**Ankle exoskeleton emulator for gait research**

**Who needs it, and why**
- Gait laboratories want to try out ankle assistance on a treadmill walker before anyone builds a portable device.
- The product is a tethered emulator for both ankles: two light worn frames, a wheeled power unit behind the treadmill, and stop boxes for the handrails.
- Ten systems a year, each made to order for one laboratory.

**Performance, each leg**
- Push-off torque of 150 N·m at peak. In trials of an hour it gives 120 N·m every stride, over about 30% of the stride.
- Ankle speed of 270°/s.
- Free ankle movement of 25° plantarflexion and 15° dorsiflexion, with some sideways roll.
- Ankle angle, applied torque and heel contact are measured.

**Fit**
- Running shoes US 8. The ankle axis is 84 mm above the belt and the forefoot bends 168 mm ahead of it.
- Calves 110 to 120 mm wide; cuff height adjustable by 30 mm.
- At most 1.3 kg worn per leg, without the shoe.
- Nothing further than 100 mm from the leg's middle on the inner side.

**Safety**
- The foot is never pulled past 35° plantarflexion.
- If control fails, no more than 260 N·m reaches an ankle.
- A stop within reach of either hand. One failed contact must not defeat it, and its reset must not restart the machine.

**Installation**
- Dry indoor laboratory; 230 V, 16 A socket; at most 3300 W.
- Power unit about 1.4 m behind the walker, at most 750 mm wide, 1350 mm tall and 130 kg.
- Handrails 36 mm in diameter, 800 mm apart, 905 mm high.
- The laboratory's controller connects by a 25-pin D-sub.

**Maker**
- A small precision machine shop. It can't lay up carbon laminate or print metal.

**Design reasoning**

**What the ankle asks for**

A half-sine push of 120 N·m over 30% of the stride has an effective value of 120 × √(0.3/2) = 46 N·m. That sizes the motors' heating; 150 N·m sizes their peak and the structure.

**1. Rope and conduit carry the power**

A pneumatic cylinder on the leg would need about 1.43 kN. At 6 bar that is a 55 mm bore, with over 100 mm of stroke, too bulky beside a calf. A 3 mm polymer rope in a steel conduit adds little mass, and the 14.2 kg motor and gearbox stay off the leg. The rope only pulls; the wearer brings the ankle back.

**2. A lever behind the heel**

The rope lifts a horseshoe lever while its conduit pushes down on the shank frame.
- The rope hole is 124 mm behind the ankle, so 150 N·m takes 150/0.124 = 1.21 kN. At 30° plantarflexion the arm is about 105 mm and the pull 1.43 kN.
- A 60 mm lever would need 2.5 kN and double the joint loads. A wheel on one side of the ankle would twist the frame; the horseshoe loads both sides alike.
- The lever is milled from 7075. The same shape in titanium would weigh 1.6 times as much and cut far more slowly.
- Radii of 3 and 4 mm ease the tip and the eye into the body. The bow's sides are plain: a small oval sunk in each would take almost a third of its 7.5 mm there, and see an estimated 243 MPa in walking, against about 250 that 7075 endures in pulsating load, and about 300 at peak.

**3. Shank frame: stiff for push-off, soft for roll**

- Each 7075 strut is 34 mm wide and 5 mm thick, thinned to 3 mm from 62 to 182 mm above the ankle. Sideways stiffness there falls by (5/3)³ = 4.6 times, while the full width still resists push-off.
- The straps act about 310 mm up, with 150/0.31 = 484 N.
- A bridge behind the calf joins the struts and carries the conduit. A small pulley beneath it turns the rope toward the lever.

**4. Joints that take torque in shear**

At each toe strut, 150/0.168/2 = 446 N acts 146 mm from three fixings, and the worst one sees about 2.2 kN. An M5 screw clamped with 9 kN holds only about 1.4 kN by friction. Slotted spring sleeves of 7 mm round the screws therefore carry the shear; each can bear 9 kN. The seats are reamed through both pieces together, so all sleeves share the load. The price is that struts and lever, or struts and bridge, stay together as marked sets.

**5. Ankle bearings and end stop**

Each side has a fork with two flanged ball bearings, 8 × 19 × 6, rated 0.9 kN at rest. An even share at peak is about 0.4 kN; with uneven sharing we estimate 0.62 kN. An ear on each fork lands on the lever at 30°, so the limit doesn't depend on rope length. The strain gauges sit behind that landing and read the rope's pull on the stop too.

**6. Getting force into the shoe**

The toe plate is hinged where the forefoot bends. The heel is lifted by a cord with 150/(0.168 + 0.004) = 872 N. An 80 × 40 mm saddle in the sole spreads this to 0.28 MPa.

**7. Motor, gearbox and drum**

| At the ankle | Left | Right |
|---|---|---|
| Conduit bend | 90° | 190° |
| Friction leaves | 85% | 72% |
| Continuous, at 2.9:1 from drum to ankle | 72 N·m | 61 N·m |

- The motor gives 6 N·m continuously and 18 N·m at peak, through a 5:1 planetary gearbox and a drum of 42.5 mm radius.
- On the right at 30°, the peak is 18 × 5 × 0.97 × 0.72/0.0425 = 1.48 kN, or 155 N·m. Nearer neutral the rope's arm is longer and the motor could give more, so the drive's current limit holds the torque to 150.
- Without the gearbox, the drum's radius would have to be about 9 mm, less than that of the motor's own 24 mm shaft.
- A steel pin in the drum meets the ends of a window in the motor plate. Limit switches halt the drive before either end.

**8. A weak link at the heel**

A spliced link on the lever parts at 1.9 kN, or 1.9 × 124 = 236 N·m. At the rack it would have to survive 1.43/0.72 = 1.99 kN. With the rope paying out against friction, the ankle could then see 1.99/0.72 × 124 = 343 N·m.

**9. Rack and stop circuit**

- Slotted aluminium profile needs little more than sawing, drilling and tapping, and its slot nuts let fittings slide into place. A welded frame would need a fixture and machined seats.
- The conduit thrust of 1.99 kN bends the 8 mm stainless anchor plate over 110 mm between rails: 35 N·m on 320 mm³, 109 MPa.
- Both stop boxes open two channels of a safety relay, which removes torque from both drives. A latch on the interface board keeps them off after reset until the controller enables them again.

**Making ten a year**

- Lever, shank struts, bridge and housings: milled 7075, with no hard tooling. The shank struts' outlines are milled too, so none of their loaded edges is laser cut.
- Toe struts, panels and the rack's plates: laser cut, then drilled, bored, reamed or tapped where needed.
- Axles, pins, eye and toe bushes, and conduit sockets: turned.
- Encoder mounts, sensor boxes, side shells and rail clamps: printed in nylon powder, which needs no mould.
- Bought: motors, gearboxes, drives, bearings, encoders, switchgear, casters, stop boxes and shoes.

**Cables**

- Gauge and heel-switch leads cross the ankle in loops and meet the encoder's lead in a box on the outer strut. From there one ten-core cable per leg runs along the conduit to the rack's front.
- Rear-panel leads hang in loops, so the panel can stand beside the open rack.

**Assembly and service**

1. Press the lever's bushes, bond its gauges, then add toe struts, toe plate and ankle housings.
2. Add the shoe, shank struts, bridge, pulley and cuff.
3. Slide rails and panels down the posts; fit switchgear, drives and deck on the way up, then the top rails, anchor plates and rear panel.
4. Thread the ropes. Set each with its adjuster, which has 34 mm of travel.

The link, straps and bandage are replaced without opening a bearing.

**Check against the brief**

- 150 N·m peak: not shown yet. The motor has 155 at the worst angle on the right leg, 3% over, with an assumed rope friction of 0.1. If it falls short, the drum must shrink or the conduit bend less. A current limit fixed for 150 at the 124 mm arm would leave only 127 there, so the controller sets the limit by the ankle angle; to be tested.
- 120 N·m walking duty: 46 N·m needed, 52 available on the right at 30°. Heating over an hour is to be tested.
- 270°/s: met; the drive is set for 303°/s, about 730 rpm at the motor.
- Ankle range: met, 30° and 20°. Roll comes from flex and is to be tested.
- 35° limit: the ears land at 30°; their flex under load is to be tested.
- 260 N·m limit: 236 at the link's nominal strength, but it must never exceed 260/0.124 = 2.10 kN. The link's scatter is to be tested, as is its life at up to 75% of its strength; too strong a link needs thinner cord.
- Worn mass: about 1.18 kg estimated, to be weighed.
- Calf and cuff: met, 104 to 124 mm and 40 mm of height. Above 116 mm the side shells come off, and the struts' pull is spread less; the pressure on the leg is to be measured.
- Inner side: met, 86 mm at the bridge nuts.
- Power unit: 640 mm wide and 1207 mm tall, met; about 110 kg estimated for the whole machine, to be weighed. Conduits of about 2 m reach across the 1.4 m.
- Supply: two 1.6 kW motors and a 60 W supply make 3.26 kW at their ratings. Drive losses come on top, so the draw is to be measured; the legs push in turn. At the set 730 rpm, or 76.4 rad/s, one motor's peak is 18 × 76.4 = 1.38 kW, so one push and the 60 W supply leave 3.3 − 1.38 − 0.06 = 1.86 kW for losses and the other leg.
- Measurements: encoder, gauges and heel switch are fitted; the torque reading is to be calibrated over the ankle's range.
- Controller plug, shoes and handrails: met, with 25 pins, US 8, the axis 84 mm up, the forefoot hinge 168 mm ahead and clamps for 36 mm rails.
- Stops: met in the circuit, with two channels and a separate enable; to be proved on each machine. Reach is open: the buttons are drawn about 490 and 630 mm ahead of the ankles' midpoint, so the clamps must be moved to where each walker reaches both.

Known weak spots:
- The lever has a limited life. In walking, the rope bends each side of the bow, 68 mm behind the ankle, with 120/0.124/2 = 484 N at 56 mm: 27 N·m on 335 mm³, 81 MPa. At the pocket in each arm, 32 mm behind the ankle, the same 484 N acts at 92 mm: 44.5 N·m on about 445 mm³, 100 MPa. Twist, sideways bending and the notch at the pocket's edge come on top and aren't worked out. A lever that breaks in push-off could make the walker fall, so before release a fatigue test must set the number of strides after which a lever is replaced.
- The struts reach an estimated 230 MPa at the lowest strap slot when no leg supports them. That is near 7075's 250, so the fatigue test must include them.
- On the stop, as the link parts, a bearing sees about 0.86 of its 0.9 kN. This load must be measured before release, and larger bearings fitted if it is higher.

design.py (build123d, millimetres) builds the pieces and their assembly, and ends with product, the parts list, where each made piece names the folder of its shop programs. Its other words: bodies: what moves as one, the first standing still; joins: how the copies of a body hold; joints: a tree, each at 0 in the pose drawn; stops: copies that meet at the end of a range; couples: gears, screws, belts and cables; cables: drawn only; order: each copy with the way it comes from, and how far; show: about six seconds of the product at work; stands: false if it is held, hung or bolted down; mounted: what a wall, door or bench holds; slings: cloth or cord fast to two bodies; yearly: how many are made in a year; spec: the ratings, loads, sizes and flows of such a product; drives: what moves each axis; tolerances: datums, sizes and fits that matter, by piece. Part 1 of 5:

FILE: design.py
"""Bilateral tethered ankle exoskeleton emulator: two worn frames, their Bowden tethers, the motor rack and two stop boxes."""

import math
from bisect import bisect
from collections import namedtuple
from functools import cache

from build123d import *


# A leg's own frame: origin at the ankle centre, x across, y toward the heel, z up the shank. Pairs are (y, z).

# Ankle joint
ANKLE_HEIGHT = 84
PLANTAR_RANGE, DORSI_RANGE, HEEL_RISE, PEAK_TORQUE = 30, 20, 30, 150
EYE_IN, EYE_T, EYE_R = 63, 5, 10
EYE_OUT = EYE_IN + EYE_T
EYE_BORE, EYE_PRESS, EYE_BOSS, EYE_FLANGE_D = 11, 0.03, 0.5, 13  # a bush stands out of the eye on both sides, between the bearings
EYE_PLAY = 0.04  # lets the fork slip over the bush; the retainer's screw takes it up as the bearings' preload
CHEEK_T, CHEEK_R = 4.5, 13
FORK_IN, FORK_OUT = EYE_IN - EYE_BOSS - CHEEK_T, EYE_OUT + EYE_BOSS + CHEEK_T
FORK_W = FORK_OUT - FORK_IN
FORK_ROOT, FORK_RUN_OUT, FORK_MOUTH, FORK_TOP, TANG_TOP, TANG_T = 11.5, 40, 120, 18, 58, 5
# At full plantarflexion each housing's ear lands on the lever's arm, between these two y. Under the breakaway load it takes 2.7 kN, with 330 MPa at its root, and a bearing 0.86 kN.
# Its nose stands as high as that landing asks
STOP_LAND, STOP_NOSE_R, STOP_THROAT, STOP_BLEND_R = (34, 39), 3, (17.6, 2, 4.5), 9
AXLE_D, AXLE_PLAY, AXLE_HEAD_D, AXLE_HEAD_T, AXLE_THREAD_L = 8, 0.01, 11, 1.5, 10
BEARING_D, BEARING_W, BEARING_FLANGE_D, BEARING_FLANGE_T = 19, 6, 22, 1.5  # flanged ball bearing F698ZZ: 0.9 kN static, against 0.62 at peak torque
AXLE_GRIP = FORK_W + 2 * BEARING_FLANGE_T
AXLE_L = AXLE_GRIP - 0.3  # short of the stack, so that the retainer clamps it
STUB_D, STUB_L = 4, 7.5  # carries the encoder's disc
ENCODER_SCREWS = [(-8, 14.5), (8, 14.5)]
MOUNT_T, ENCODER_T, ENCODER_EAR_T, ENCODER_EAR_R = 3.5, 9, 2, 3.4
BEARING_SEAT = BEARING_D - 0.01  # K7

# Each strut is pinned to its mate by the pilot holes and clamped; the seats are then drilled and reamed through both, one at a time. The set is marked, and stays together through coating
DOWEL_D, DOWEL_BORE, DOWEL_PRESS, DOWEL_SLIT, DOWEL_SHORT, WASHER_T = 7, 5.5, 0.04, 0.8, 0.5, 1
DOWEL_PILOT = 6  # the holes as the mill leaves them

# Shank frame
# At peak torque the straps pull each strut inward with 232 N. With no leg to bear on, it gives 5 mm at the cuff and sees 230 MPa at its lowest slot; on a leg, 4 mm and 175 to 200.
STRUT_W, STRUT_T, STRUT_TOP = 34, 5, 334
STRUT_IN = FORK_OUT - STRUT_T
STRUT_WAIST_T, STRUT_WAIST_SPAN, STRUT_WAIST_R = 3, (62, 182), 4  # thinned from both faces, so that the ankle can still roll
STRUT_STEP = (STRUT_T - STRUT_WAIST_T) / 2
STRUT_SCREWS = [(-7.5, 25), (7.5, 25), (0, 52)]
SLEEVE_FOOT, SLEEVE_TOP, SLEEVE_TAPER = 22, {"inner": 165, "outer": 90}, 14  # the tape on the struts
BRIDGE_Z, BRIDGE_H, EAR_T, EAR_H, EAR_FRONT, EAR_BACK, EAR_BLEND = 238, 16, 6, 38, -11, 68, 40
BRIDGE_BEND, BRIDGE_IN, BRIDGE_OUT = 32, 88, 108  # 155 MPa at the socket's hole at peak torque
BRIDGE_SCREWS = [(9, -8), (-3, -30)]  # from the bridge's top
CONDUIT_Y = (BRIDGE_IN + BRIDGE_OUT) / 2
SOCKET_D, SOCKET_L, SOCKET_STEM, SOCKET_BORE, SOCKET_DEPTH, ROPE_BORE = 12, 26, BRIDGE_H + 10, 8, 16, 4
SOCKET_RELIEF, STEM_HOLE = (3.2, 2), 8.2  # radius and length of the relief behind the thread
SOCKET_FLATS, SOCKET_FLATS_L, FERRULE_PLAY = 10, 7, 0.05
# At the rack the socket is an adjuster M10 with a lock nut. Its shoulder can stand 8 to 42 off the anchor plate: 34 of rope, or 16 degrees of the ankle
ADJUSTER_D, ADJUSTER_STEM, ADJUSTER_RELIEF, ADJUSTER_OUT, LOCK_NUT_T = 10, 50, (3.9, 3), 20, 5
ADJUSTER_BORE, ADJUSTER_BORE_L = 5, 36  # the wider part of its rope hole
NUT_PITCH, NUT_RELIEF = 1, (5.3, 7, 9)  # the cap nut's thread M12 x 1, and its relief: radius, from and to below the mouth
FERRULE_L, FERRULE_NECK, COLLAR_D, COLLAR_T, NUT_TOP = 15.5, 14, 10.6, 1.5, 3.3  # from the socket's mouth
BOOT_L, BOOT_GRIP = 24, 0.96  # its bore is 4% under the ferrule's size
ROPE_D, CONDUIT_D, LEAD_D = 3, 7, 5
BREAKAWAY_D, BREAKAWAY_L, BREAKAWAY_EYE_R, BREAKAWAY_SLEEVE, BREAKAWAY_BUTTON, BREAKAWAY_LEAN = 2, 26, 4, 3.6, (9, 6), 10  # the link between lever and rope
PULLEY_Y, PULLEY_Z, PULLEY_D, PULLEY_W = 9, -23, 22, 8  # from the conduit's axis on the bridge's underside
PULLEY_GROOVE_R, PULLEY_BORE = 2, 5.5
PULLEY_BUSH_L, PULLEY_FLANGE_D, PULLEY_FLANGE_T = 4, 9.5, 0.75  # flanged plain bush 4 x 5.5
PULLEY_FORK_W, PULLEY_SLOT, PULLEY_FORK_ROOF, PULLEY_FORK_FRONT, PULLEY_FORK_LIP = 16, 10, 10, -3, 6
PULLEY_AXLE_D, PULLEY_AXLE_L, PULLEY_CLIP_X, PULLEY_GROOVE = 4, 24, 9.8, (3.2, 0.65)  # groove for an E-clip DIN 6799
PULLEY_AXLE_PLAY, GUARD_T, GUARD_GAP = 0.01, 1.5, 0.2

# Cuff
STRAP_W, STRAP_T, SLOT_ROWS = 16, 1, (260, 280, 300, 320)  # the pair of straps can be set 40 lower
STRAP_ROWS = SLOT_ROWS[-2:]
STRAP_BAR, STRAP_SLOT_W, STRAP_SLOT_L, STRAP_FOLD_R, STRAP_GAP = 6, 4, STRAP_W + 2, 4, 0.1
HOOKS_T, STRAP_TAIL = 1.6, 32  # the tails overlap by 145, so that 90 N at peak torque are 4 N/cm2 on the hooks
PAD_R, PAD_T, PAD_Z, PAD_H, PAD_ARC = 52, 6, 268, 68, 352
# Inside the pad the cuff is 104 across with two spacers a side, as here; 110 with one, 116 with none, and 124 without the shells, or 130 with the foam half crushed
SHELL_ARC, SHELL_H, SHELL_BACK, SHELL_WALL, SHELL_SINK, CUFF_SPACER_T, CUFF_SPACERS = 50, 52, 14, 1.6, 0.2, 3, 2
SHELL_X, SHELL_Z, SHELL_PITCH = STRUT_IN - CUFF_SPACERS * CUFF_SPACER_T, sum(STRAP_ROWS) / 2, SLOT_ROWS[1] - SLOT_ROWS[0]
SHELL_THREADS = [(0, z + SHELL_PITCH / 2) for z in SLOT_ROWS[:-1]]  # two of them take the shell at each height of the straps
BAND_SPAN = (BRIDGE_Z + 1, 262)  # blue bandage round each strut, below the wrap
# The wrap's turns: height, half width, half depth, tilt
WRAP_ROWS = [(263, 77, 61, 0), (268, 79, 63, 0), (275, 81, 65, 1), (283, 81, 64, 2), (291, 82, 66, 2), (299, 83, 67, -1), (306, 82, 66, -2),
             (313, 84, 67, -2), (321, 85, 68, 0), (329, 84, 67, 1), (336, 82, 65, 0), (340, 79, 62, 0), (342, 73, 57, 0)]
WRAP_ROOM = [(262, 76, 60), (272, 79, 60), (283, 79, 60), (291, 79, 62.5), (329, 79, 62.5), (336, 76, 60)]

# Sensor box on the outer strut
BOX_Z, BOX_W, BOX_L, BOX_H, BOX_WALL, BOX_BOSS, BOX_SCREW_PITCH = 122, 34, 58, 12, 1.6, 4, 22
BREAKOUT_W, BREAKOUT_L, BOARD_T, BOARD_HOLE = 29, 50, 1.6, 3.2
PLUG_HEIGHT = BOX_BOSS + BOARD_T + 2.2
ENCODER_PLUG, GAUGE_PLUG, SWITCH_PLUG = -8.4, 1.8, 10.1  # across the board's lower edge
PLUG_WAYS, LATCH_REACH = ((1, 16), (-1, 27)), 10  # end and width of the ways for the tether's plug and for the sensors' plugs

# Foot frame
LEVER_OUT, LEVER_REACH, LEVER_RIB_Y, LEVER_ARM_Y, LEVER_ARM_TOP, LEVER_ARM_BOTTOM = 70, 130, 14, 55, -13, -31
LEVER_POCKET = (32, -21.5, 18, 9, 3.5)  # centre, length, height, depth
LEVER_THROAT_R = 40  # the sweep from the tab into the arm
LEVER_ROWS = [(66.5, LEVER_ARM_Y, -22, 0, 7, 18, 0.4), (64.5, 68, -19.5, 17, 7.5, 17, 2), (58, 83, -14, 31, 8.5, 16, 3), (45, 99, -6.5, 52, 11, 15, 4.5),
              (24, 108, 1, 78, 12.5, 14, 5.5), (0, 109.5, 4, 90, 13, 14, 6)]
TIP_W, TIP_T, TIP_Z, ROPE_Y, ROPE_FLARE = 25, 6, 3.5, 124, 1
LEVER_RIB_R, TIP_FLANK_R, TIP_ROOT_R, TIP_ROOT_Y, TIP_ROOT_T = 4, 4, 3, 118.5, 8.5  # the eye's face and the tip's flanks and underside run out in radii, against fatigue
GAUGE_Y, GAUGE_SIZE = 49, (5, 10, 0.5)  # behind the ear's landing, so that they read the rope's pull on the stop too
GAUGE_TAPE_SPAN, TOE_TAPE_SPAN, TOE_BAND_SPAN = (43, LEVER_ARM_Y), (-62, -40), (-136, -124)  # along y
BOW_BAND_SPAN, BOW_TAPE_SPAN = (1.6, 2.1), (2.6, 3.3)  # in rows
CORD_HOLE, CORD_D, CORD_BORE, CORD_Y, CORD_GROOVE, CORD_BEND, CORD_PLAY = (4, -23), 3, 3.5, 12, 7, 5, 0.1
CORD_TAIL = [(0, 0, 7), (3, -4, 13), (8, -13, 15), (12, -22, 15)]  # from its hole: to the rear, up and outward
# The saddle spreads the cord's 872 N over 31 cm2 of the sole's foam, 0.28 MPa, and sees 135 MPa itself
SADDLE_L, SADDLE_W, SADDLE_T, SADDLE_CORNER, SADDLE_RIB_H = 80, 40, 1.5, 8, 5
HEEL_STRIP_W, HEEL_STRIP_L, HEEL_STRIP_T = 10, 66, CORD_GROOVE - CORD_D  # shuts the cord's groove
SADDLE_Z = HEEL_STRIP_T + SADDLE_RIB_H
TOE_BOLTS = [(-17, -17), (-32, -33), (-16, -36)]
TOE_Y, TOE_Z = -168, -72
TOE_STRUT_T, TOE_ROOT_R, TOE_TIP_R = 4, 8, 7.5
NUT_PLATE_T, NUT_PLATE_R = 5, 5.5
TOE_STRUT_IN = EYE_IN - TOE_STRUT_T
PIN_D, PIN_PLAY, PIN_HEAD_D, PIN_HEAD_T, BUSH_D, BUSH_PRESS, BUSH_FLANGE_D, BUSH_FLANGE_T = 6, 0.07, 9, 1.5, 8, 0.04, 10, 0.9
LUG_IN, LUG_T, LUG_R, LUG_FOOT, LUG_FILLET = 64, 6, 6.5, 14, 4.5
TOE_PLATE_L, TOE_PLATE_W, TOE_PLATE_T, TREAD_T = 148, 36, 3, 1
PIN_HEIGHT = ANKLE_HEIGHT + TOE_Z
TOE_PLATE_TOP = TREAD_T + TOE_PLATE_T - PIN_HEIGHT
PIN_GRIP, PIN_GROOVE = LUG_IN + LUG_T - TOE_STRUT_IN + 0.2, (5, 0.75)  # groove for an E-clip DIN 6799
PIN_L = PIN_GRIP + 2.5

# Running shoe: y, inner and outer edge, underside and top of the sole, top and fullness of the upper (heights from the floor)
SHOE_ROWS = [(-208, -13, 3, 19, 28, 34, 2.4), (-205, -22, 12, 17, 27, 37, 2.4), (-196, -33, 24, 11, 24, 42, 2.5), (-178, -43, 36, 2, 20, 46, 2.6),
             (-150, -48, 44, 0, 18, 51, 2.6), (-120, -49, 49, 0, 18, 61, 2.4), (-80, -42, 46, 0, 21, 82, 2.1), (-45, -37, 41, 0, 25, 110, 2.1),
             (0, -39, 39, 0, 28, 135, 2.4), (30, -38, 38, 0, 28, 138, 2.6), (48, -31, 31, 2, 28, 134, 2.6), (57, -20, 20, 5, 28, 128, 2.6), (60, -10, 10, 8, 28, 122, 2.6)]
COLLAR = [(64, 100), (48, 97), (28, 85), (4, 75), (-20, 78), (-37, 90), (-47, 112)]
SHOE_FLEX_ZONE, UPPER_WALL, LACE_ROWS = (-150, -85), 3.5, range(-58, -130, -13)
HEEL_SWITCH = (20, 28, 5, 36, 16)  # width, length, thickness, y, height of its underside
TAPE_ROWS, TAPE_T = [(-186, 8, 25), (-170, 22, 35), (-144, 32, 40)], 0.6  # y, height of its shoulder over the toe hinge, angle at which it meets the upper

Leg = namedtuple("Leg", "name side toe_at toe_out roll heel lean")
LEFT = Leg("left", 1, (73, -390), -2, 0, 0, -3)
RIGHT = Leg("right", -1, (-132, 156), 12, 5, 17, 25)
LEGS = (LEFT, RIGHT)
SIDES = (1, -1)

# The rack's own frame: origin on the floor under the front corner on the wearer's right.
RACK_AT, RACK_W, RACK_D, RACK_H = (-275, 1660), 640, 1000, 1200
CELL, SLOT_W, SLOT_LIP, SLOT_ROOM, SLOT_DEPTH, CORE_D, CORE_THREAD_L = 40, 8.2, 4.3, 20, 12.2, 6.8, 18  # slot 8 profile
FACE_LINES, FACE_LINE_W, FACE_LINE_DEPTH = (14, 9), 2, 0.2  # the fine grooves on each side of a slot
LIP_BREAK = 0.5  # the die takes the edge off each slot's lips
POST_CAP_T, POST_CAP_THREAD_L, TOP_BEAM_Y = 3, 14, 780
CASTER_H, FOOT_PLATE_T, KEY_HOLE = 70, 15, 7
POST_Z = CASTER_H + FOOT_PLATE_T
BOTTOM_Z, WAIST_Z, DECK_RAIL_Z, TOP_Z = 110, 920, 1030, RACK_H - CELL / 2  # centres of the rails; the waist rail is two cells high
SCREW_LEVELS = (BOTTOM_Z, WAIST_Z - CELL / 2, WAIST_Z + CELL / 2, DECK_RAIL_Z, TOP_Z)
END_RAIL_L, SIDE_RAIL_L, BEAM_L = RACK_W - 4 * CELL, RACK_D - 2 * CELL, RACK_W - 2 * CELL
DECK_Z, DECK_T, PANEL_T = DECK_RAIL_Z + CELL / 2, 3, 6
PANEL_GRIP, CLIP_L, CLIP_T = 10, 30, 1  # a panel stands in rubber clips and has 1.2 of room at its top and at each side to grow when warm
LOWER_OPENING, STRIP_OPENING = (BOTTOM_Z + CELL / 2, WAIST_Z - CELL), (WAIST_Z + CELL, DECK_RAIL_Z - CELL / 2)
DECK_SCREWS = [(x, y) for x in (CELL / 2, RACK_W - CELL / 2) for y in (150, RACK_D - 150)]
ANCHOR_X, ANCHOR_W, ANCHOR_T, ANCHOR_PITCH, ANCHOR_END, ROPE_Z = {"left": 497, "right": 175}, 50, 8, 25, 18, 1072
BAR_X, BAR_CELL, BAR_CORE_D, GUSSET_Z, GUSSET_HOLE_AT, HANGER_Z = (418, 580), 20, 4.2, 1058, 18, 1000
BAR_CAP_T, BAR_PEG_D, BAR_PEG_L = 2, 4.6, 10  # a flush cap covers each sawn end of a bar
BAR_END = CELL / 2 - BAR_CAP_T  # beyond each of its screws
BAR_L = TOP_Z - BOTTOM_Z + 2 * BAR_END
TETHER_SOCKET_X, SOCKET_BARREL, SOCKET_BACK, PLUG_L, GLAND_HOLE = {"left": 350, "right": 305}, 13, 14, 42, 16.5  # round connectors M12
FLOOR_LEDGE, FRAME_EARTH_X = 10, 500
TIE_W, TIE_T, LEAD_TIE_Z, TETHER_TIE_Z, HANDRAIL_TIE_Z = 3.6, 1, 80, 168, (590, 90)  # cable ties

# Actuators: z from the gearbox's flange
DRUM_Y, BEAM_PITCH = 640, 210
MOTOR_PLATE_W, MOTOR_PLATE_L, MOTOR_PLATE_T, MOTOR_PLATE_PITCH = 170, BEAM_PITCH + CELL, 10, 120
GEAR_PILOT, GEAR_PCD, GEAR_D, GEAR_L, ADAPTER_L, GEAR_RATIO = 80, 100, 115, 75, 60, 5  # planetary gearbox, size 120
SHAFT_D, SHAFT_COLLAR, SHAFT_END, KEY_W, KEY_H, KEY_L, KEYWAY_TO = 25, 5, 55, 8, 7, 40, 15.8  # key to DIN 6885
MOTOR_FLANGE, MOTOR_FLANGE_T, MOTOR_PILOT, MOTOR_PCD, MOTOR_L, MOTOR_SHAFT_D = 142, 14, 130, 165, 180, 24  # flange FF165
MOTOR_Z = -GEAR_L - ADAPTER_L
MOTOR_TORQUE, GEAR_EFFICIENCY, ROPE_FRICTION, CONDUIT_BEND = 6, 0.97, 0.1, {"left": 90, "right": 190}  # N m; degrees along each tether
DRUM_R, DRUM_D, DRUM_HUB_D, DRUM_RATIO, DEAD_TURNS = 42.5, 90, 40, 2.9, 3  # the dead turns leave the rope's knot a sixth of the pull
WHEEL_SPAN, BARREL_SPAN, BARREL_R = (11, 41), (20, 37), DRUM_R - ROPE_D / 2
ROPE_HOLE_Z, KNOT_WELL_R, KNOT_WELL_D = 32.5, 29, 16
DRUM_Z, DRUM_TOP = ROPE_Z - DECK_Z, SHAFT_END + 0.5
DRUM_WASHER_D, DRUM_WASHER_T = 36, 4
# A pin in the drum runs in a window of the motor plate. Past full dorsiflexion it leaves some slack, and past the ankle's stop 30 mm for the rope's stretch
STOP_PIN_R, STOP_PIN_D, STOP_PIN_L, STOP_PIN_Z, STOP_PIN_PLAY, DRUM_SLACK, DRUM_OVERRUN = 30, 12, 55, 5, 0.5, 25, 40
STOP_PIN_HEAD_D, STOP_PIN_PRESS = 15, 0.04
DRUM_TRAVEL = DRUM_RATIO * (PLANTAR_RANGE + DORSI_RANGE) + DRUM_SLACK + DRUM_OVERRUN
PILOT_DEPTH, HUB_HOLE = 4.5, 52
KEEPER_GAP, KEEPER_WALL, KEEPER_FOOT, KEEPER_WINDOW = 0.5, 4, 3, (22, 7)  # the ring round the drum, and the width and height of the rope's way out
SENSOR_W, SENSOR_L, SENSOR_NOSE, SENSOR_SCREWS, SENSOR_HOLE, SENSOR_LEAD_AT = 8, 40, 5, (-8, -28), 3.6, (95, -70)  # a limit switch over the stop pin at each end of its travel
SENSOR_ANGLE = DRUM_TRAVEL / 2 - 85  # 5 degrees beyond the pin's last place
# The leads of the switches for winding in (1) and paying out (-1) pass the guard's gap one over the other: x, y and depth under the cap
SENSOR_LEAD_ROUTE, SENSOR_LEAD_PITCH = {1: [(28, -37, 4), (62, -84, 4)], -1: [(-28, -46, 4), (37, -46, 8), (62, -80, 8)]}, 4
STANDOFF_THREAD_L, STANDOFF_RELIEF = 11, (1.9, 1.5)
STANDOFF_R, STANDOFF_D, STANDOFF_L, STANDOFF_STUD, BAND_T, BAND_ARC, CAP_D, CAP_T = 62, 10, 56, 12, 2, 353, 142, 5
CAP_Z = MOTOR_PLATE_T + KEEPER_FOOT + STANDOFF_L

# Switchgear on the mounting plate: x toward the front from its middle, y above the floor
GEAR_PLATE_W, GEAR_PLATE_T, PLATE_SCREW_X = 520, 5, 240
PLATE_SPAN, REAR_SPAN = (BOTTOM_Z - 18, SCREW_LEVELS[2] + 18), (BOTTOM_Z - 18, SCREW_LEVELS[1] + 18)
SERVO_AT, SERVO_SIZE, SERVO_PITCH = {"left": (-130, 570), "right": (-10, 570)}, (80, 180, 157), 196
FILTER_AT, FILTER_SIZE, FILTER_PITCH = (-205, 330), (56, 90, 45), 104
DIN_AT, DIN_L, DIN_W, DIN_H, DIN_PITCH = (45, 330), 380, 35, 7.5, 350  # top-hat rail to EN 60715
DUCT_Y, DUCT_L, DUCT_W, DUCT_H, DUCT_WALL, DUCT_PITCH, DUCT_SLOT, DUCT_SCREW_PITCH, DUCT_BEND = (235, 422), 480, 60, 80, 2, 12.5, 8, 400, 25
# x, width, height, depth
BREAKER, TERMINALS, SUPPLY, RELAY = (-95, 36, 85, 70), (-50, 40, 60, 42), (5, 45, 90, 100), (60, 22.5, 100, 115)
CONDITIONER_X, CONDITIONER = {"left": 130, "right": 170}, (22.5, 100, 110)
INTERFACE_AT, INTERFACE_W, INTERFACE_L, INTERFACE_HOLES, SPACER_L = (150, 570), 110, 90, (100, 80), 10
TETHER_PLUG, COMMAND_PLUG, CONDITIONER_PLUG = {"left": (28, 34), "right": (28, -34)}, {"left": (-32, 34), "right": (-32, -34)}, {"left": (-4, 34), "right": (-4, -34)}
SUPPLY_PLUG, CONTROL_PLUG, READY_PLUG = (-46, 20), (28, 0), (-46, -26)  # on the interface board
PLATE_EARTH = (-205, 165)
# On the rear panel: x from its middle as seen from behind, y above the floor
REAR_W, REAR_T, REAR_SCREW_X = 520, 2, (-200, 0, 200)
MAINS_AT, ISOLATOR_AT, RESET_AT, CONTROL_AT, FAN_AT, REAR_EARTH = (-170, 200), (-170, 720), (-80, 720), (110, 720), (40, 270), (-110, 200)
STOP_SOCKET_AT = {"left": (-110, 380), "right": (-70, 380)}
CORD_END, PLUG_D = 420, 37
FAN_W, FAN_T, FAN_PITCH, BUTTON_HOLE = 120, 25, 105, 22.5
CONTROL_CUT, CONTROL_PITCH, CONTROL_SHELL = (42.5, 12), 47, (38.5, 8.5, 6)  # D-sub 25, mounted from behind

# Stop boxes on the treadmill's handrails
HANDRAIL_X, HANDRAIL_Z, HANDRAIL_D, HANDRAIL_L, HANDRAIL_SPAN, HANDRAIL_FOOT_X, HANDRAIL_LEG_D = 400, 905, 36, 1420, 1060, 605, 50
HANDRAIL_Y = {"left": -30, "right": 50}
STOP_Y = {"left": -440, "right": -600}
STOP_SIZE = {"left": (70, 110, 24, 24), "right": (110, 70, 46, 6)}  # width, length, height of the base and of the lid
STOP_CORNER, STOP_OUTLET_Z, STOP_NECK = {"left": 7, "right": 3.5}, {"left": 17, "right": 22}, {"left": 10, "right": 5}
STOP_HEAD = {"left": [(16.5, 0), (16.5, 9), (21, 13), (21, 14.5), (19, 15.5)], "right": [(17.5, 0), (19, 17), (18, 18.5)]}  # radius, height above the neck
SECOND_BUTTON_AT, SPIRAL_R, SPIRAL_ARC, OUTLET_L = (0, 20), 40, 50, {"left": 16, "right": 22}
STOP_NOTCH, STOP_BOSS = (14, 18, 3, 4), (28, 1.5)  # left box: the notches over its mounting lugs (width, length, floor, height), and the ring round its socket
STOP_GROOVE, STOP_REBATE = (9, 27, 13, 0.6), (1, 2.5)  # right box: the groove in its long sides (width, height, foot, depth), and the step round its lid
STOP_BUTTON_AT, STOP_TRAVEL, STOP_THREAD_L = {"left": (0, -18), "right": (20, 0)}, 4, 13
CLAMP_W, CLAMP_L, CLAMP_PITCH, CLAMP_WALL, CLAMP_EAR, CLAMP_GAP, CLAMP_TABLE = 64, 36, 50, 6, 7, 5, (70, 3)
LINER_T, LINER_SQUEEZE, LINER_ARC = 2, 0.3, 160  # rubber in both halves of the clamp
CLAMP_BORE_R = HANDRAIL_D / 2 + LINER_T - LINER_SQUEEZE

# Clearance holes
M25_HOLE, M3_HOLE, M4_HOLE, M5_HOLE, M6_HOLE, M8_HOLE, M10_HOLE = 2.9, 3.4, 4.5, 5.5, 6.6, 9, 11
LEAD_IN = 0.3
EDGE_BREAK = 0.3  # on cut edges that a hand meets
UP, DOWN = (Align.CENTER, Align.CENTER, Align.MIN), (Align.CENTER, Align.CENTER, Align.MAX)


# ---------------------------------------------------------------- shapes that several pieces use


def polar(r, degrees, centre=(0, 0)):
    return (centre[0] + r * math.cos(math.radians(degrees)), centre[1] + r * math.sin(math.radians(degrees)))


def corners(w, l):
    return [(x * w / 2, y * l / 2) for x in SIDES for y in SIDES]


def tangent_heading(a, b):
    """Heading of the line that leaves circle a and meets circle b. A circle is (x, y, r); a negative r is passed clockwise."""
    return math.degrees(math.atan2(b[1] - a[1], b[0] - a[0]) + math.asin((a[2] - b[2]) / math.dist(a[:2], b[:2])))


def belt(*circles):
    """The face inside a belt laid anticlockwise round circles; r = 0 is a sharp corner."""
    nexts = circles[1:] + circles[:1]
    headings = [tangent_heading(a, b) for a, b in zip(circles, nexts)]
    edges = []
    for k, (a, b) in enumerate(zip(circles, nexts)):
        before, after = headings[k - 1], headings[k]
        if a[2]:
            turn = (after - before) % 360 if a[2] > 0 else -((before - after) % 360)
            edges.append(Edge.make_three_point_arc(*(polar(a[2], before + turn * f - 90, a) for f in (0, 0.5, 1))))
        edges.append(Edge.make_line(polar(a[2], after - 90, a), polar(b[2], after - 90, b)))
    return Face(Wire(edges))


def turned(*points):
    """A solid of revolution about z from its (radius, z) outline."""
    with BuildPart() as part:
        with BuildSketch(Plane.XZ):
            Polygon(*points, align=None)
        revolve(axis=Axis.Z)
    return part.part


def ring(outside, bore, length):
    return turned((bore / 2, 0), (outside / 2, 0), (outside / 2, length), (bore / 2, length))


def flat(face, thickness):
    """A piece cut from sheet, standing on z = 0."""
    with BuildPart() as part:
        extrude(face, thickness, dir=(0, 0, 1))
    return part.part


def deburred(face, thickness):
    """A piece cut from sheet metal, with every cut edge broken on both faces."""
    with BuildPart() as part:
        extrude(face, thickness, dir=(0, 0, 1))
        levels = part.edges().group_by(Axis.Z)
        chamfer(levels[0] + levels[-1], EDGE_BREAK)
    return part.part


def strut(outline, thickness, seats):
    """A flat piece with reamed seats (x, y, d). Each has a lead-in on both faces, as either may lie outward."""
    with BuildPart() as part:
        extrude(outline, thickness, dir=(0, 0, 1))
        for x, y, d in seats:
            with Locations(Pos(x, y, thickness), Pos(x, y, 0) * Rot(180, 0, 0)):
                CounterSinkHole(d / 2, d / 2 + LEAD_IN, counter_sink_angle=90)
    return part.part


def dowel(grip):
    """A spring sleeve as it sits in two pieces that are this thick together; z = 0 is the outer face."""
    r, bore, top, end = (DOWEL_D + DOWEL_PRESS) / 2, DOWEL_BORE / 2, -DOWEL_SHORT, DOWEL_SHORT - grip
    with BuildPart() as part:
        add(turned((bore, end), (r - LEAD_IN, end), (r, end + 1), (r, top - 1), (r - LEAD_IN, top), (bore, top)))
        Box(DOWEL_SLIT, DOWEL_D, grip, align=(Align.CENTER, Align.MIN, Align.MAX), mode=Mode.SUBTRACT)
    return part.part


def rolled(radius, thickness, height, arc):
    """A strip rolled about z, open toward +x."""
    with BuildPart() as part:
        with BuildSketch(Plane.XZ.rotated((0, 0, 180 - arc / 2))):
            with Locations((radius, 0)):
                Rectangle(thickness, height, align=Align.MIN)
        revolve(axis=Axis.Z, revolution_arc=arc)
    return part.part


def between(rows, k, t):
    """The row at fraction t from row k to the next, on curves that pass through the rows and never overshoot them."""
    def slope(i, c):
        if i in (0, len(rows) - 1):
            return rows[max(i, 1)][c] - rows[max(i, 1) - 1][c]
        p, q = rows[i][c] - rows[i - 1][c], rows[i + 1][c] - rows[i][c]
        return 2 * p * q / (p + q) if p * q > 0 else 0
    return tuple((1 + 2 * t) * (1 - t) ** 2 * a + t * (1 - t) ** 2 * slope(k, c) + t * t * (3 - 2 * t) * b + t * t * (t - 1) * slope(k + 1, c)
                 for c, (a, b) in enumerate(zip(rows[k], rows[k + 1])))


def refined(rows, steps):
    return [between(rows, k, i / steps) for k in range(len(rows) - 1) for i in range(steps)] + [rows[-1]]


def tube_along(path, d):
    return Solid.sweep(Face(Wire.make_circle(d / 2, Plane(path @ 0, z_dir=path % 0))), path)


# ---------------------------------------------------------------- standard parts

HEX_KEY = {2.5: 1.5, 3: 2, 4: 2.5, 5: 3, 6: 4, 8: 5, 10: 6}
BUTTON_HEAD = {2.5: (4.7, 1.4), 3: (5.7, 1.65), 4: (7.6, 2.2), 5: (9.5, 2.75), 6: (10.5, 3.3), 8: (14, 4.4), 10: (17.5, 5.5)}
CAP_HEAD = {4: 7, 5: 8.5, 6: 10, 10: 16}
SUNK_HEAD = 2.24


@cache
def make_screw(standard, d, length):
    tip = [(0, -length), (0.4 * d, -length), (d / 2, 0.1 * d - length)]
    if standard == "ISO7380":
        across, top = BUTTON_HEAD[d]
        head = [(d / 2, 0), (across / 2, 0), (across / 2, 0.15 * top), (0.45 * across, 0.4 * top), (0.35 * across, 0.75 * top), (0.22 * across, top)]
    elif standard == "ISO4762":
        across, top = CAP_HEAD[d], d
        head = [(d / 2, 0), (across / 2, 0), (across / 2, 0.9 * top), (0.45 * across, top)]
    else:
        top = 0
        head = [(d / 2, (1 - SUNK_HEAD) * d / 2), (SUNK_HEAD * d / 2, 0)]
    with BuildPart() as part:
        add(turned(*tip, *head, (0, top)))
        with BuildSketch(Plane.XY.offset(top)):
            RegularPolygon(HEX_KEY[d] / 2, 6, major_radius=False)
        extrude(amount=-0.4 * d, mode=Mode.SUBTRACT)
    return part.part


def make_nut(d, across_flats, height, collar=0):
    with BuildPart() as part:
        with BuildSketch():
            RegularPolygon(across_flats / 2, 6, major_radius=False)
        extrude(amount=height)
        if collar:
            Cylinder(across_flats / 2 - 0.3, height + collar, align=UP)
        Hole(d / 2)
    return part.part


def make_e_clip(groove, outside, thickness):
    with BuildPart() as part:
        with BuildSketch():
            Circle(outside / 2)
            Circle(groove / 2, mode=Mode.SUBTRACT)
            Polygon((0, 0), polar(outside, -20), polar(outside, 20), align=None, mode=Mode.SUBTRACT)
        extrude(amount=thickness)
    return part.part


def make_knot(d):
    """A stopper knot in rope of diameter d, standing on z = 0, with its tail."""
    with BuildPart() as part:
        with Locations((0, 0, d / 2), (0, 0, 1.3 * d)):
            Torus(0.8 * d, d / 2)
        Cylinder(0.55 * d, 3.6 * d, align=UP)
    return part.part


def make_tie(*circles):
    """A cable tie drawn tight round circles (x, y, r), with its head on the first."""
    x, y, r = circles[0]
    with BuildPart() as part:
        with BuildSketch():
            add(belt(*((x, y, r + TIE_T) for x, y, r in circles)) if circles[1:] else Face(Wire.make_circle(r + TIE_T)))
            with Locations((x + r + 2, y)):
                Rectangle(3.5, 4)
            add(belt(*circles) if circles[1:] else Face(Wire.make_circle(r)), mode=Mode.SUBTRACT)
        extrude(amount=TIE_W / 2, both=True)
    return part.part


# ---------------------------------------------------------------- ankle joint


def landing(y):
    """The circle of the ear that touches the arm's top at y, at full plantarflexion."""
    on_arm = (y, LEVER_ARM_TOP + (y - LEVER_ARM_Y) * math.tan(math.radians(arm_slope())))
    return (*Vector(polar(STOP_NOSE_R, arm_slope() + 90, on_arm)).rotate(Axis.Z, PLANTAR_RANGE),)[:2] + (STOP_NOSE_R,)


def housing_outline():
    """Cheek, ear and tang."""
    (y, z, r), (_, low), _, (_, high) = STOP_THROAT, *STRUT_SCREWS
    return belt((0, 0, CHEEK_R), (y, z, -r), *(landing(at) for at in STOP_LAND), (CHEEK_R + STOP_BLEND_R, FORK_TOP + STOP_BLEND_R, -STOP_BLEND_R),
                (CHEEK_R - r, low + r, r), (0, high, TANG_TOP - high), (r - CHEEK_R, low + r, r))


def make_ankle_housing():
    """A fork with a bearing in each cheek, an ear that stops the lever and a tang for the strut. Its two faces are alike, so that one piece serves both sides."""
    with BuildPart() as part:
        extrude(housing_outline(), FORK_W)
        with Locations((0, FORK_TOP, (FORK_W + TANG_T) / 2), (0, FORK_TOP, -(FORK_W + TANG_T) / 2)):
            Box(4 * CHEEK_R, TANG_TOP, FORK_W, align=(Align.CENTER, Align.MIN, Align.MIN), mode=Mode.SUBTRACT)
        with BuildSketch(Plane.XY.offset(CHEEK_T)), Locations((0, FORK_ROOT - FORK_RUN_OUT)):  # the slot runs out short of the ear's landing
            Circle(FORK_RUN_OUT)
            Rectangle(FORK_RUN_OUT, 2 * FORK_RUN_OUT, align=(Align.MAX, Align.CENTER))
        extrude(amount=FORK_W - 2 * CHEEK_T, mode=Mode.SUBTRACT)
        with BuildSketch(Plane.XZ.rotated((0, 0, FORK_MOUTH / 2 - 90))), Locations((CHEEK_R - LEAD_IN, FORK_W / 2)):  # lead-in round the fork's mouth
            half = FORK_W / 2 - CHEEK_T
            Polygon((0, -half), (1, -half - 1), (1, half + 1), (0, half), align=None)
        revolve(axis=-Axis.Z, revolution_arc=FORK_MOUTH, mode=Mode.SUBTRACT)
        with Locations(Pos(0, 0, FORK_W), Rot(180, 0, 0)):  # both cheeks in line
            CounterSinkHole(BEARING_SEAT / 2, BEARING_SEAT / 2 + LEAD_IN, counter_sink_angle=90)
        with Locations(*STRUT_SCREWS):
            Hole(4 / 2)
        with Locations(*ENCODER_SCREWS):
            Hole(2.5 / 2)
    return part.part


def make_ankle_bearing_outer():
    """With its two shields, which lie below the ring's faces."""
    seat, flange, low, high = BEARING_D / 2, BEARING_FLANGE_D / 2, BEARING_FLANGE_T - BEARING_W, BEARING_FLANGE_T
    return turned((6, low + 0.4), (8.2, low + 0.4), (8.2, low), (seat, low), (seat, 0), (flange, 0), (flange, high), (8.2, high), (8.2, high - 0.4), (6, high - 0.4))


def make_ankle_bearing_inner():
    return ring(11.5, AXLE_D, BEARING_W)


def make_eye_bush():
    """Pressed into the lever's eye up to its flange; the axle clamps the two inner rings against its ends."""
    r, bore, flange, end = (EYE_BORE + EYE_PRESS) / 2, AXLE_D / 2, EYE_FLANGE_D / 2, EYE_PLAY - EYE_T - EYE_BOSS
    return turned((bore, end + LEAD_IN), (bore + LEAD_IN, end), (r - LEAD_IN, end), (r, end + LEAD_IN), (r, 0), (flange, 0), (flange, EYE_BOSS - LEAD_IN),
                  (flange - LEAD_IN, EYE_BOSS), (bore + LEAD_IN, EYE_BOSS), (bore, EYE_BOSS - LEAD_IN))


def axle(stub):
    """The head bears on z = 0; the far end is tapped M4 for the retainer's screw."""
    r, head = (AXLE_D - AXLE_PLAY) / 2, AXLE_HEAD_D / 2
    top = [(STUB_D / 2, AXLE_HEAD_T), (STUB_D / 2, AXLE_HEAD_T + stub - 0.3), (STUB_D / 2 - 0.3, AXLE_HEAD_T + stub)] if stub else []
    return turned((0, AXLE_THREAD_L - AXLE_L), (2, AXLE_THREAD_L - AXLE_L), (2, -AXLE_L), (r - 0.4, -AXLE_L), (r, 0.4 - AXLE_L), (r, 0), (head, 0),
                  (head, AXLE_HEAD_T - 0.3), (head - 0.3, AXLE_HEAD_T), *top, (0, AXLE_HEAD_T + stub))


def make_ankle_axle():
    return axle(0)


def make_encoder_axle():
    return axle(STUB_L)


def make_retainer():
    return ring(AXLE_HEAD_D, M4_HOLE, AXLE_HEAD_T)


def encoder_outline():
    (left, up), (right, _) = ENCODER_SCREWS
    with BuildSketch() as sketch:
        add(belt((0, 0, CHEEK_R), (right, up, ENCODER_EAR_R), (left, up, ENCODER_EAR_R)))
        with Locations(*ENCODER_SCREWS):
            Circle(M25_HOLE / 2, mode=Mode.SUBTRACT)
    return sketch.sketch


def make_encoder_mount():
    with BuildPart() as part:
        extrude(encoder_outline(), MOUNT_T)
        Hole(BEARING_FLANGE_D / 2 + 0.5)
    return part.part


def make_encoder():
    with BuildPart() as part:
        extrude(encoder_outline(), ENCODER_EAR_T)
        Cylinder(CHEEK_R - 1, ENCODER_T, align=UP)
        fillet(part.edges().sort_by(Axis.Z)[-1], 1.5)
        with Locations((0, -CHEEK_R, ENCODER_EAR_T)):
            Box(8, 7, 4.5, align=UP)  # keyed plug
        Cylinder(STUB_D / 2 + 0.5, 2, align=UP, mode=Mode.SUBTRACT)
        with Locations((0, 0, 1.3)):
            Cylinder(9, ENCODER_T - 2.5, align=UP, mode=Mode.SUBTRACT)
    return part.part


def make_encoder_disc():
    bore = (STUB_D + 0.04) / 2  # room for retaining compound
    return turned((bore, 1.8), (3.5, 1.8), (3.5, 5.5), (8.5, 5.5), (8.5, 6.3), (bore, 6.3))


# ---------------------------------------------------------------- shank frame


def shank_strut_outline():
    with BuildSketch() as sketch:
        with Locations((0, FORK_TOP)):
            RectangleRounded(STRUT_W, STRUT_TOP - FORK_TOP, 3, align=(Align.CENTER, Align.MIN))
    return sketch.sketch


def strap_slots():
    with BuildSketch() as sketch:
        with Locations(*((0, z) for z in SLOT_ROWS)), GridLocations(STRUT_W - 2 * STRAP_BAR - STRAP_SLOT_W, 0, 2, 1):
            SlotOverall(STRAP_SLOT_L, STRAP_SLOT_W, rotation=90)
    return sketch.sketch


def box_screws():
    return pair((0, BOX_Z), 0, BOX_SCREW_PITCH)


def shank_strut_seats():
    return [(y, BRIDGE_Z + z, DOWEL_D) for y, z in BRIDGE_SCREWS]


def make_shank_strut():
    low, high = STRUT_WAIST_SPAN
    with BuildPart() as part:
        add(strut(shank_strut_outline(), STRUT_T, shank_strut_seats()))
        with BuildSketch(Plane.YZ), Locations(((low + high) / 2, STRUT_T / 2)), GridLocations(0, STRUT_WAIST_T + 3 * STRUT_WAIST_R, 1, 2):
            RectangleRounded(high - low, 3 * STRUT_WAIST_R, STRUT_WAIST_R)
        extrude(amount=STRUT_W, both=True, mode=Mode.SUBTRACT)
        extrude(strap_slots(), STRUT_T, mode=Mode.SUBTRACT)
        for spots, d in ((STRUT_SCREWS, M4_HOLE), (box_screws(), M3_HOLE), (SHELL_THREADS, 3)):
            with Locations(*spots):
                Hole(d / 2)
    return part.part


def make_strut_tape(top):
    """Cloth tape wound over the tang, its screw heads and the strut's waist above them; x is outward from the strut's outer face."""
    over_tang, over_waist, waist = (0, TANG_T, 2.5), (STRUT_STEP, 0.2, 0.2), STRUT_WAIST_SPAN[0]
    with BuildPart() as part:
        for off, mode in ((TAPE_T, Mode.ADD), (0, Mode.SUBTRACT)):
            for z, step, tang, heads in ((SLEEVE_FOOT, *over_tang), (waist, *over_tang), (waist + SLEEVE_TAPER, *over_waist), (top, *over_waist)):
                front, back = off - step, step - STRUT_T - off
                half = [(front + heads, CHEEK_R), (front, STRUT_W / 2 + off), (back, STRUT_W / 2 + off), (back - tang, STRUT_W / 2 - 2 + off)]
                with BuildSketch(Plane.XY.offset(z)):
                    Polygon(*half, *((x, -y) for x, y in reversed(half)), align=None)
            loft(ruled=True, mode=mode)
    return part.part


def make_strut_band():
    """z is outward from the strut's outer face, y up."""
    with BuildPart() as part:
        with BuildSketch(Plane.ZX.offset(BAND_SPAN[0])), Locations((-STRUT_T / 2, 0)):
            RectangleRounded(STRUT_T + 2 * TAPE_T, STRUT_W + 2 * TAPE_T, TAPE_T)
            Rectangle(STRUT_T, STRUT_W, mode=Mode.SUBTRACT)
        extrude(amount=BAND_SPAN[1] - BAND_SPAN[0])
    return part.part

def strut_tie(cover, *leads):
    """A cable tie round a strut's waist, whose outer face is x = 0, and round the leads (x, y, r) that lie on it."""
    return make_tie(*leads, *((x, y * STRUT_W / 2, cover) for x, y in ((0, 1), (-STRUT_WAIST_T, 1), (-STRUT_WAIST_T, -1), (0, -1))))


def make_lead_tie():
    return strut_tie(0.9, *((PLUG_HEIGHT, way * 9, 1.8) for way in (-1, 1)))


def make_tether_tie():
    return strut_tie(0.05, (PLUG_HEIGHT + 0.5, 0, LEAD_D / 2))


def horseshoe(half_width, back):
    """The bridge's plan out to one of its faces."""
    r = back - BRIDGE_BEND
    return belt((half_width, EAR_FRONT - 5, 0), (half_width - r, BRIDGE_BEND, r), (r - half_width, BRIDGE_BEND, r), (-half_width, EAR_FRONT - 5, 0))


def bridge_side():
    return belt((BRIDGE_OUT, 0, 0), (EAR_FRONT, 0, 0), (EAR_FRONT + 8, 8 - EAR_H, 8), (EAR_BACK, -BRIDGE_H - EAR_BLEND, -EAR_BLEND), (BRIDGE_OUT, -BRIDGE_H, 0))


def make_bridge():
    """A U behind the calf that deepens into an ear at each strut; z = 0 is its top."""
    with BuildPart() as part:
        extrude(horseshoe(FORK_OUT + EAR_T, BRIDGE_OUT), -EAR_H)
        extrude(horseshoe(FORK_OUT, BRIDGE_IN), -EAR_H, mode=Mode.SUBTRACT)
        extrude(Plane.YZ * bridge_side(), 2 * FORK_OUT, both=True, mode=Mode.INTERSECT)
        with Locations(*both(FORK_OUT + EAR_T, BRIDGE_SCREWS)):
            CounterSinkHole(DOWEL_D / 2, DOWEL_D / 2 + LEAD_IN, 2 * EAR_T, 90)
        with Locations((0, CONDUIT_Y)):
            Hole(STEM_HOLE / 2)
    return part.part


def make_bridge_dowel():
    return dowel(EAR_T + STRUT_T)


def socket(thread, stem, stem_relief):
    """Seats the conduit's ferrule and takes its cap nut; its threaded stem points to -z, and two flats take a spanner of 10."""
    r, bore, crest, (core, relief), (root, near, far) = SOCKET_D / 2, ROPE_BORE / 2, thread / 2, stem_relief, NUT_RELIEF
    groove = [(r, SOCKET_L - far), (root, SOCKET_L - far), (root, SOCKET_L - near), (r, SOCKET_L - near)]
    with BuildPart() as part:
        add(turned((bore, 0.6 - stem), (bore + 0.6, -stem), (core, -stem), (crest, crest - core - stem), (crest, -relief), (core, -relief), (core, 0), (r, 0), *groove,
                   (r, SOCKET_L - 0.5), (r - 0.5, SOCKET_L), (SOCKET_BORE / 2, SOCKET_L), (SOCKET_BORE / 2, SOCKET_L - SOCKET_DEPTH), (bore, SOCKET_L - SOCKET_DEPTH)))
        with PolarLocations(SOCKET_FLATS / 2, 2):
            Box(SOCKET_D, SOCKET_D, SOCKET_FLATS_L, align=(Align.MIN, Align.CENTER, Align.MIN), mode=Mode.SUBTRACT)
    return part.part


def make_conduit_socket():
    return socket(8, SOCKET_STEM, SOCKET_RELIEF)


def make_rope_adjuster():
    """Screwed out, it lengthens the conduit and so shortens the rope. It is set with the cap nut eased, then locked against the anchor plate."""
    with BuildPart() as part:
        add(socket(ADJUSTER_D, ADJUSTER_STEM, ADJUSTER_RELIEF))
        with Locations(Pos(0, 0, -ADJUSTER_STEM) * FLIP):
            CounterSinkHole(ADJUSTER_BORE / 2, ADJUSTER_BORE / 2 + 0.6, ADJUSTER_BORE_L, 90)
    return part.part


def make_ferrule():
    """Crimped on the conduit; z = 0 is the socket's mouth, against which the cap nut holds its collar."""
    r, collar, hose, seat = (SOCKET_BORE - FERRULE_PLAY) / 2, COLLAR_D / 2, CONDUIT_D / 2, 1 - FERRULE_L
    return turned((ROPE_BORE / 2, -FERRULE_L), (r - LEAD_IN, -FERRULE_L), (r, 0.6 - FERRULE_L), (r, 0), (collar, 0), (collar, COLLAR_T), (r, COLLAR_T), (r, FERRULE_NECK),
                  (hose, FERRULE_NECK), (hose, seat), (ROPE_BORE / 2, seat))


def make_cap_nut():
    """z = 0 is the socket's mouth."""
    with BuildPart() as part:
        with BuildSketch(Plane.XY.offset(NUT_TOP)):
            RegularPolygon(14 / 2, 6, major_radius=False)
        extrude(amount=-9)
        Hole(SOCKET_BORE / 2 + 0.15)
        with Locations((0, 0, COLLAR_T)):
            Cylinder(SOCKET_D / 2, 9, align=DOWN, mode=Mode.SUBTRACT)
    return part.part


def make_boot():
    """Rubber strain relief on the ferrule's neck"""
    neck, hose = BOOT_GRIP * SOCKET_BORE / 2, CONDUIT_D / 2
    return turned((neck, NUT_TOP), (neck + 2, NUT_TOP), (neck + 2, FERRULE_NECK), (hose + 1.2, BOOT_L), (hose, BOOT_L), (hose, FERRULE_NECK), (neck, FERRULE_NECK))


def pulley_fork_side():
    half, back, low = (BRIDGE_OUT - BRIDGE_IN) / 2, PULLEY_Y + 7, PULLEY_Z - 8
    return belt((back, PULLEY_FORK_LIP, 0), (half, PULLEY_FORK_LIP, 0), (half, 0, 0), (-half, 0, 0), (-half, 1 - PULLEY_FORK_ROOF, 0), (PULLEY_FORK_FRONT - 5, PULLEY_Z + 5, -5),
                (PULLEY_FORK_FRONT + 3, low + 3, 3), (back - 7, low + 7, 7))


def make_pulley_fork():
    """Hangs under the bridge on the socket's thread; its lip bears on the bridge's back and keeps it from turning."""
    with BuildPart() as part:
        extrude(Plane.YZ * pulley_fork_side(), PULLEY_FORK_W / 2, both=True)
        with Locations((0, 0, -PULLEY_FORK_ROOF)):
            Box(PULLEY_SLOT, 50, 30, align=DOWN, mode=Mode.SUBTRACT)
        Hole(8 / 2)
        with Locations(Plane.YZ), Locations((PULLEY_Y, PULLEY_Z)):
            Hole(PULLEY_AXLE_D / 2)
    return part.part


def grooved(radius, root, groove_r, z):
    """The round-bottomed rope groove that a wheel of this radius loses at height z."""
    with BuildPart() as part:
        with BuildSketch(Plane.XZ):
            with Locations((root, z)):
                SlotOverall(2 * (radius - root), 2 * groove_r, align=(Align.MIN, Align.CENTER))
        revolve(axis=Axis.Z)
    return part.part


def make_pulley():
    with BuildPart() as part:
        Cylinder(PULLEY_D / 2, PULLEY_W, align=UP)
        chamfer(part.edges().filter_by(GeomType.CIRCLE), 0.4)
        add(grooved(PULLEY_D / 2, PULLEY_Y - ROPE_D / 2, PULLEY_GROOVE_R, PULLEY_W / 2), mode=Mode.SUBTRACT)
        with Locations(Pos(0, 0, PULLEY_W), Rot(180, 0, 0)):
            CounterSinkHole(PULLEY_BORE / 2, PULLEY_BORE / 2 + LEAD_IN, counter_sink_angle=90)
    return part.part


def make_pulley_bush():
    """Pressed in up to its flange, which takes the side thrust."""
    r, bore, end = PULLEY_BORE / 2 + 0.02, PULLEY_AXLE_D / 2 + 0.02, PULLEY_FLANGE_T - PULLEY_BUSH_L
    return turned((bore, end), (r - 0.2, end), (r, end + 0.4), (r, 0), (PULLEY_FLANGE_D / 2, 0), (PULLEY_FLANGE_D / 2, PULLEY_FLANGE_T), (bore, PULLEY_FLANGE_T))


def make_pulley_axle():
    r, end, core, far = (PULLEY_AXLE_D - PULLEY_AXLE_PLAY) / 2, PULLEY_AXLE_L / 2, PULLEY_GROOVE[0] / 2, PULLEY_CLIP_X + PULLEY_GROOVE[1]
    half = [(r, PULLEY_CLIP_X), (core, PULLEY_CLIP_X), (core, far), (r, far), (r, end - 0.3), (r - 0.3, end), (0, end)]
    return turned(*half, *((x, -z) for x, z in reversed(half)))


def make_pulley_guard():
    """Keeps a slack rope in the groove; it hangs on the axle and leans on the fork's front."""
    front, inside = PULLEY_FORK_FRONT - GUARD_GAP, PULLEY_FORK_W / 2 + GUARD_GAP
    with BuildPart() as part:
        extrude(Plane.YZ * belt((PULLEY_Y, PULLEY_Z, 5), (front - GUARD_T, PULLEY_Z + 5, 0), (front - GUARD_T, PULLEY_Z - 5, 0)), inside + GUARD_T, both=True)
        with Locations((0, front, PULLEY_Z)):
            Box(2 * inside, 30, 20, align=(Align.CENTER, Align.MIN, Align.CENTER), mode=Mode.SUBTRACT)
        with Locations(Plane.YZ), Locations((PULLEY_Y, PULLEY_Z)):
            Hole(PULLEY_AXLE_D / 2 + 0.15)
    return part.part


def strap_run():
    """A strap from end to end: the circles (x, y, r) of outer tail, one bar, pad, other bar and inner tail, and the headings before and after each."""
    pad = (0, 0, PAD_R + PAD_T + STRAP_T / 2)
    near, far = ((side * (STRUT_IN + STRUT_T / 2), (STRAP_BAR - STRUT_W) / 2, -STRAP_FOLD_R - STRAP_T / 2) for side in SIDES)
    under = (0, 0, -pad[2] - STRAP_GAP - STRAP_T)
    over = (0, 0, under[2] - HOOKS_T - STRAP_T)
    to_far, to_near, back = tangent_heading(over, far) % 360, tangent_heading(pad, near), tangent_heading(near, under) % 360
    return (over, far, pad, near, under), (back, to_far, -to_near, to_near, back - 360, to_far - 360)


def webbing(circles, headings, thickness):
    """A band laid round circles from heading to heading, with a straight tail at each end."""
    with BuildPart() as part:
        with BuildSketch():
            with BuildLine():
                ends = []
                for off in (thickness / 2, -thickness / 2):
                    arcs = [[polar(circle[2] + off, a + (b - a) * f - 90, circle) for f in (0, 0.5, 1)] for circle, a, b in zip(circles, headings, headings[1:])]
                    start, end = polar(-STRAP_TAIL, headings[0], arcs[0][0]), polar(STRAP_TAIL, headings[-1], arcs[-1][2])
                    for arc in arcs:
                        ThreePointArc(*arc)
                    for straight in zip([start, *(arc[2] for arc in arcs)], [*(arc[0] for arc in arcs), end]):
                        Line(*straight)
                    ends.append((start, end))
                for across in zip(*ends):
                    Line(*across)
            make_face()
        extrude(amount=STRAP_W / 2, both=True)
    return part.part


def make_strap():
    """A closed loop: round the pad, through a slot in each strut, and back across the whole front, one tail over the other."""
    return webbing(*strap_run(), STRAP_T)


def make_strap_fastener():
    (over, *_, under), headings = strap_run()
    return webbing([(0, 0, (over[2] + under[2]) / 2)], headings[:2], HOOKS_T)


def make_pad():
    return rolled(PAD_R, PAD_T, PAD_H, PAD_ARC)


def make_side_shell():
    """Spreads a strut's inward pull over 26 cm2 of the leg; its thin wings open to a thicker calf. Two of its three holes are used, so that it follows the straps down."""
    r = PAD_R + PAD_T
    with BuildPart() as part:
        with BuildSketch(Plane.XZ.rotated((0, 0, -SHELL_ARC / 2))), Locations((r, 0)):
            Rectangle(SHELL_WALL, SHELL_H, align=(Align.MIN, Align.CENTER))
        revolve(axis=Axis.Z, revolution_arc=SHELL_ARC)
        with Locations((SHELL_X, 0)):
            Box(SHELL_X - r - SHELL_WALL / 2, SHELL_BACK, SHELL_H, align=(Align.MAX, Align.CENTER, Align.CENTER))
        with Locations(flank(1, r + SHELL_SINK, inward=True)), GridLocations(0, SHELL_PITCH, 1, 3):
            CounterSinkHole(M3_HOLE / 2, SUNK_HEAD * 3 / 2, counter_sink_angle=90)
    return part.part


def cuff_spacer_outline():
    with BuildSketch() as sketch:
        RectangleRounded(SHELL_BACK, SHELL_H, 2)
        with GridLocations(0, SHELL_PITCH, 1, 3):
            Circle(M3_HOLE / 2, mode=Mode.SUBTRACT)
    return sketch.sketch


def make_cuff_spacer():
    """Between shell and strut. With one spacer the screws are 12 long, with none 8."""
    return flat(cuff_spacer_outline(), CUFF_SPACER_T)


def make_cuff_wrap():
    """Cohesive bandage, wound over straps, strut tops and pad at each fitting."""
    with BuildPart() as part:
        for z, wide, deep, tilt in WRAP_ROWS:
            with BuildSketch(Plane(Pos(0, 0, z) * Rot(0, tilt, 0))):
                Ellipse(wide, deep)
        loft()
        for z, wide, deep in WRAP_ROOM:
            with BuildSketch(Plane.XY.offset(z)):
                Ellipse(wide, deep)
        loft(ruled=True, mode=Mode.SUBTRACT)
        Cylinder(PAD_R + 1, 2 * STRUT_TOP, align=UP, mode=Mode.SUBTRACT)
    return part.part


def make_sensor_box():
    with BuildPart() as part:
        with BuildSketch():
            RectangleRounded(BOX_W, BOX_L, 3)
        extrude(amount=BOX_H)
        with BuildSketch(Plane.XY.offset(BOX_WALL)):
            RectangleRounded(BOX_W - 2 * BOX_WALL, BOX_L - 2 * BOX_WALL, 1.5)
        extrude(amount=BOX_H, mode=Mode.SUBTRACT)
        with GridLocations(0, BOX_SCREW_PITCH, 1, 2):
            Cylinder(3.5, BOX_BOSS, align=UP)
            Hole(M3_HOLE / 2)
        for end, width in PLUG_WAYS:
            with Locations((0, end * BOX_L / 2, BOX_BOSS + 1)):
                Box(width, 3 * BOX_WALL, BOX_H, align=UP, mode=Mode.SUBTRACT)
    return part.part


def make_sensor_lid():
    """Its posts clamp the board; each takes a heat-set insert. A notch at each end leaves the plugs' latches open to a finger."""
    post = BOX_H - BOX_BOSS - BOARD_T
    with BuildPart() as part:
        with BuildSketch():
            RectangleRounded(BOX_W, BOX_L, 3)
        extrude(amount=BOX_WALL)
        chamfer(part.edges().group_by(Axis.Z)[-1], 0.8)
        for end, width in PLUG_WAYS:
            with BuildSketch(), Locations((0, end * BOX_L / 2)):
                RectangleRounded(width, 2 * LATCH_REACH, 3)
            extrude(amount=BOX_WALL, mode=Mode.SUBTRACT)
        with GridLocations(0, BOX_SCREW_PITCH, 1, 2):
            Cylinder(4, post, align=DOWN)
            with Locations((0, 0, -post)):
                Cylinder(2, 5.5, align=UP, mode=Mode.SUBTRACT)
    return part.part


def make_breakout_board():
    with BuildPart() as part:
        Box(BREAKOUT_W, BREAKOUT_L, BOARD_T, align=UP)
        with GridLocations(0, BOX_SCREW_PITCH, 1, 2):
            Hole(BOARD_HOLE / 2)
    return part.part


# ---------------------------------------------------------------- foot frame


def lever_arm_side():
    """The lever's flat front: the eye, the tab for the toe strut, and the arm."""
    return belt((LEVER_ARM_Y, LEVER_ARM_BOTTOM, 0), (LEVER_ARM_Y, LEVER_ARM_TOP, 0), (24, 2, -12), (0, 0, EYE_R), (*TOE_BOLTS[1], 7), (*TOE_BOLTS[2], 7),
                (22, LEVER_ARM_BOTTOM - LEVER_THROAT_R, -LEVER_THROAT_R))


def bow_plane(x, y, z, heading):
    return Plane((x, y, z), x_dir=(*polar(1, heading), 0), z_dir=(*polar(1, heading - 90), 0))


@cache
def lever_bow():
    far_half = [(-x, y, z, 180 - heading, *rest) for x, y, z, heading, *rest in LEVER_ROWS[-2::-1]]
    with BuildPart() as part:
        for *at, width, height, corner in LEVER_ROWS + far_half:
            with BuildSketch(bow_plane(*at)):
                RectangleRounded(width, height, corner)
        loft()
    return part.part


def lever_tip_plan():
    root, r = LEVER_ROWS[-1][1], 6
    return belt((TIP_W / 2, root, 0), (TIP_W / 2 - r, LEVER_REACH - r, r), (r - TIP_W / 2, LEVER_REACH - r, r), (-TIP_W / 2, root, 0))


def lever_seats():
    """The reamed holes (y, z, d) of an arm: for the eye's bush and for the toe strut's dowels."""
    return [(0, 0, EYE_BORE), *((*bolt, DOWEL_D) for bolt in TOE_BOLTS)]


def arm_slope():
    return tangent_heading((LEVER_ARM_Y, LEVER_ARM_TOP, 0), (24, 2, -12)) - 180
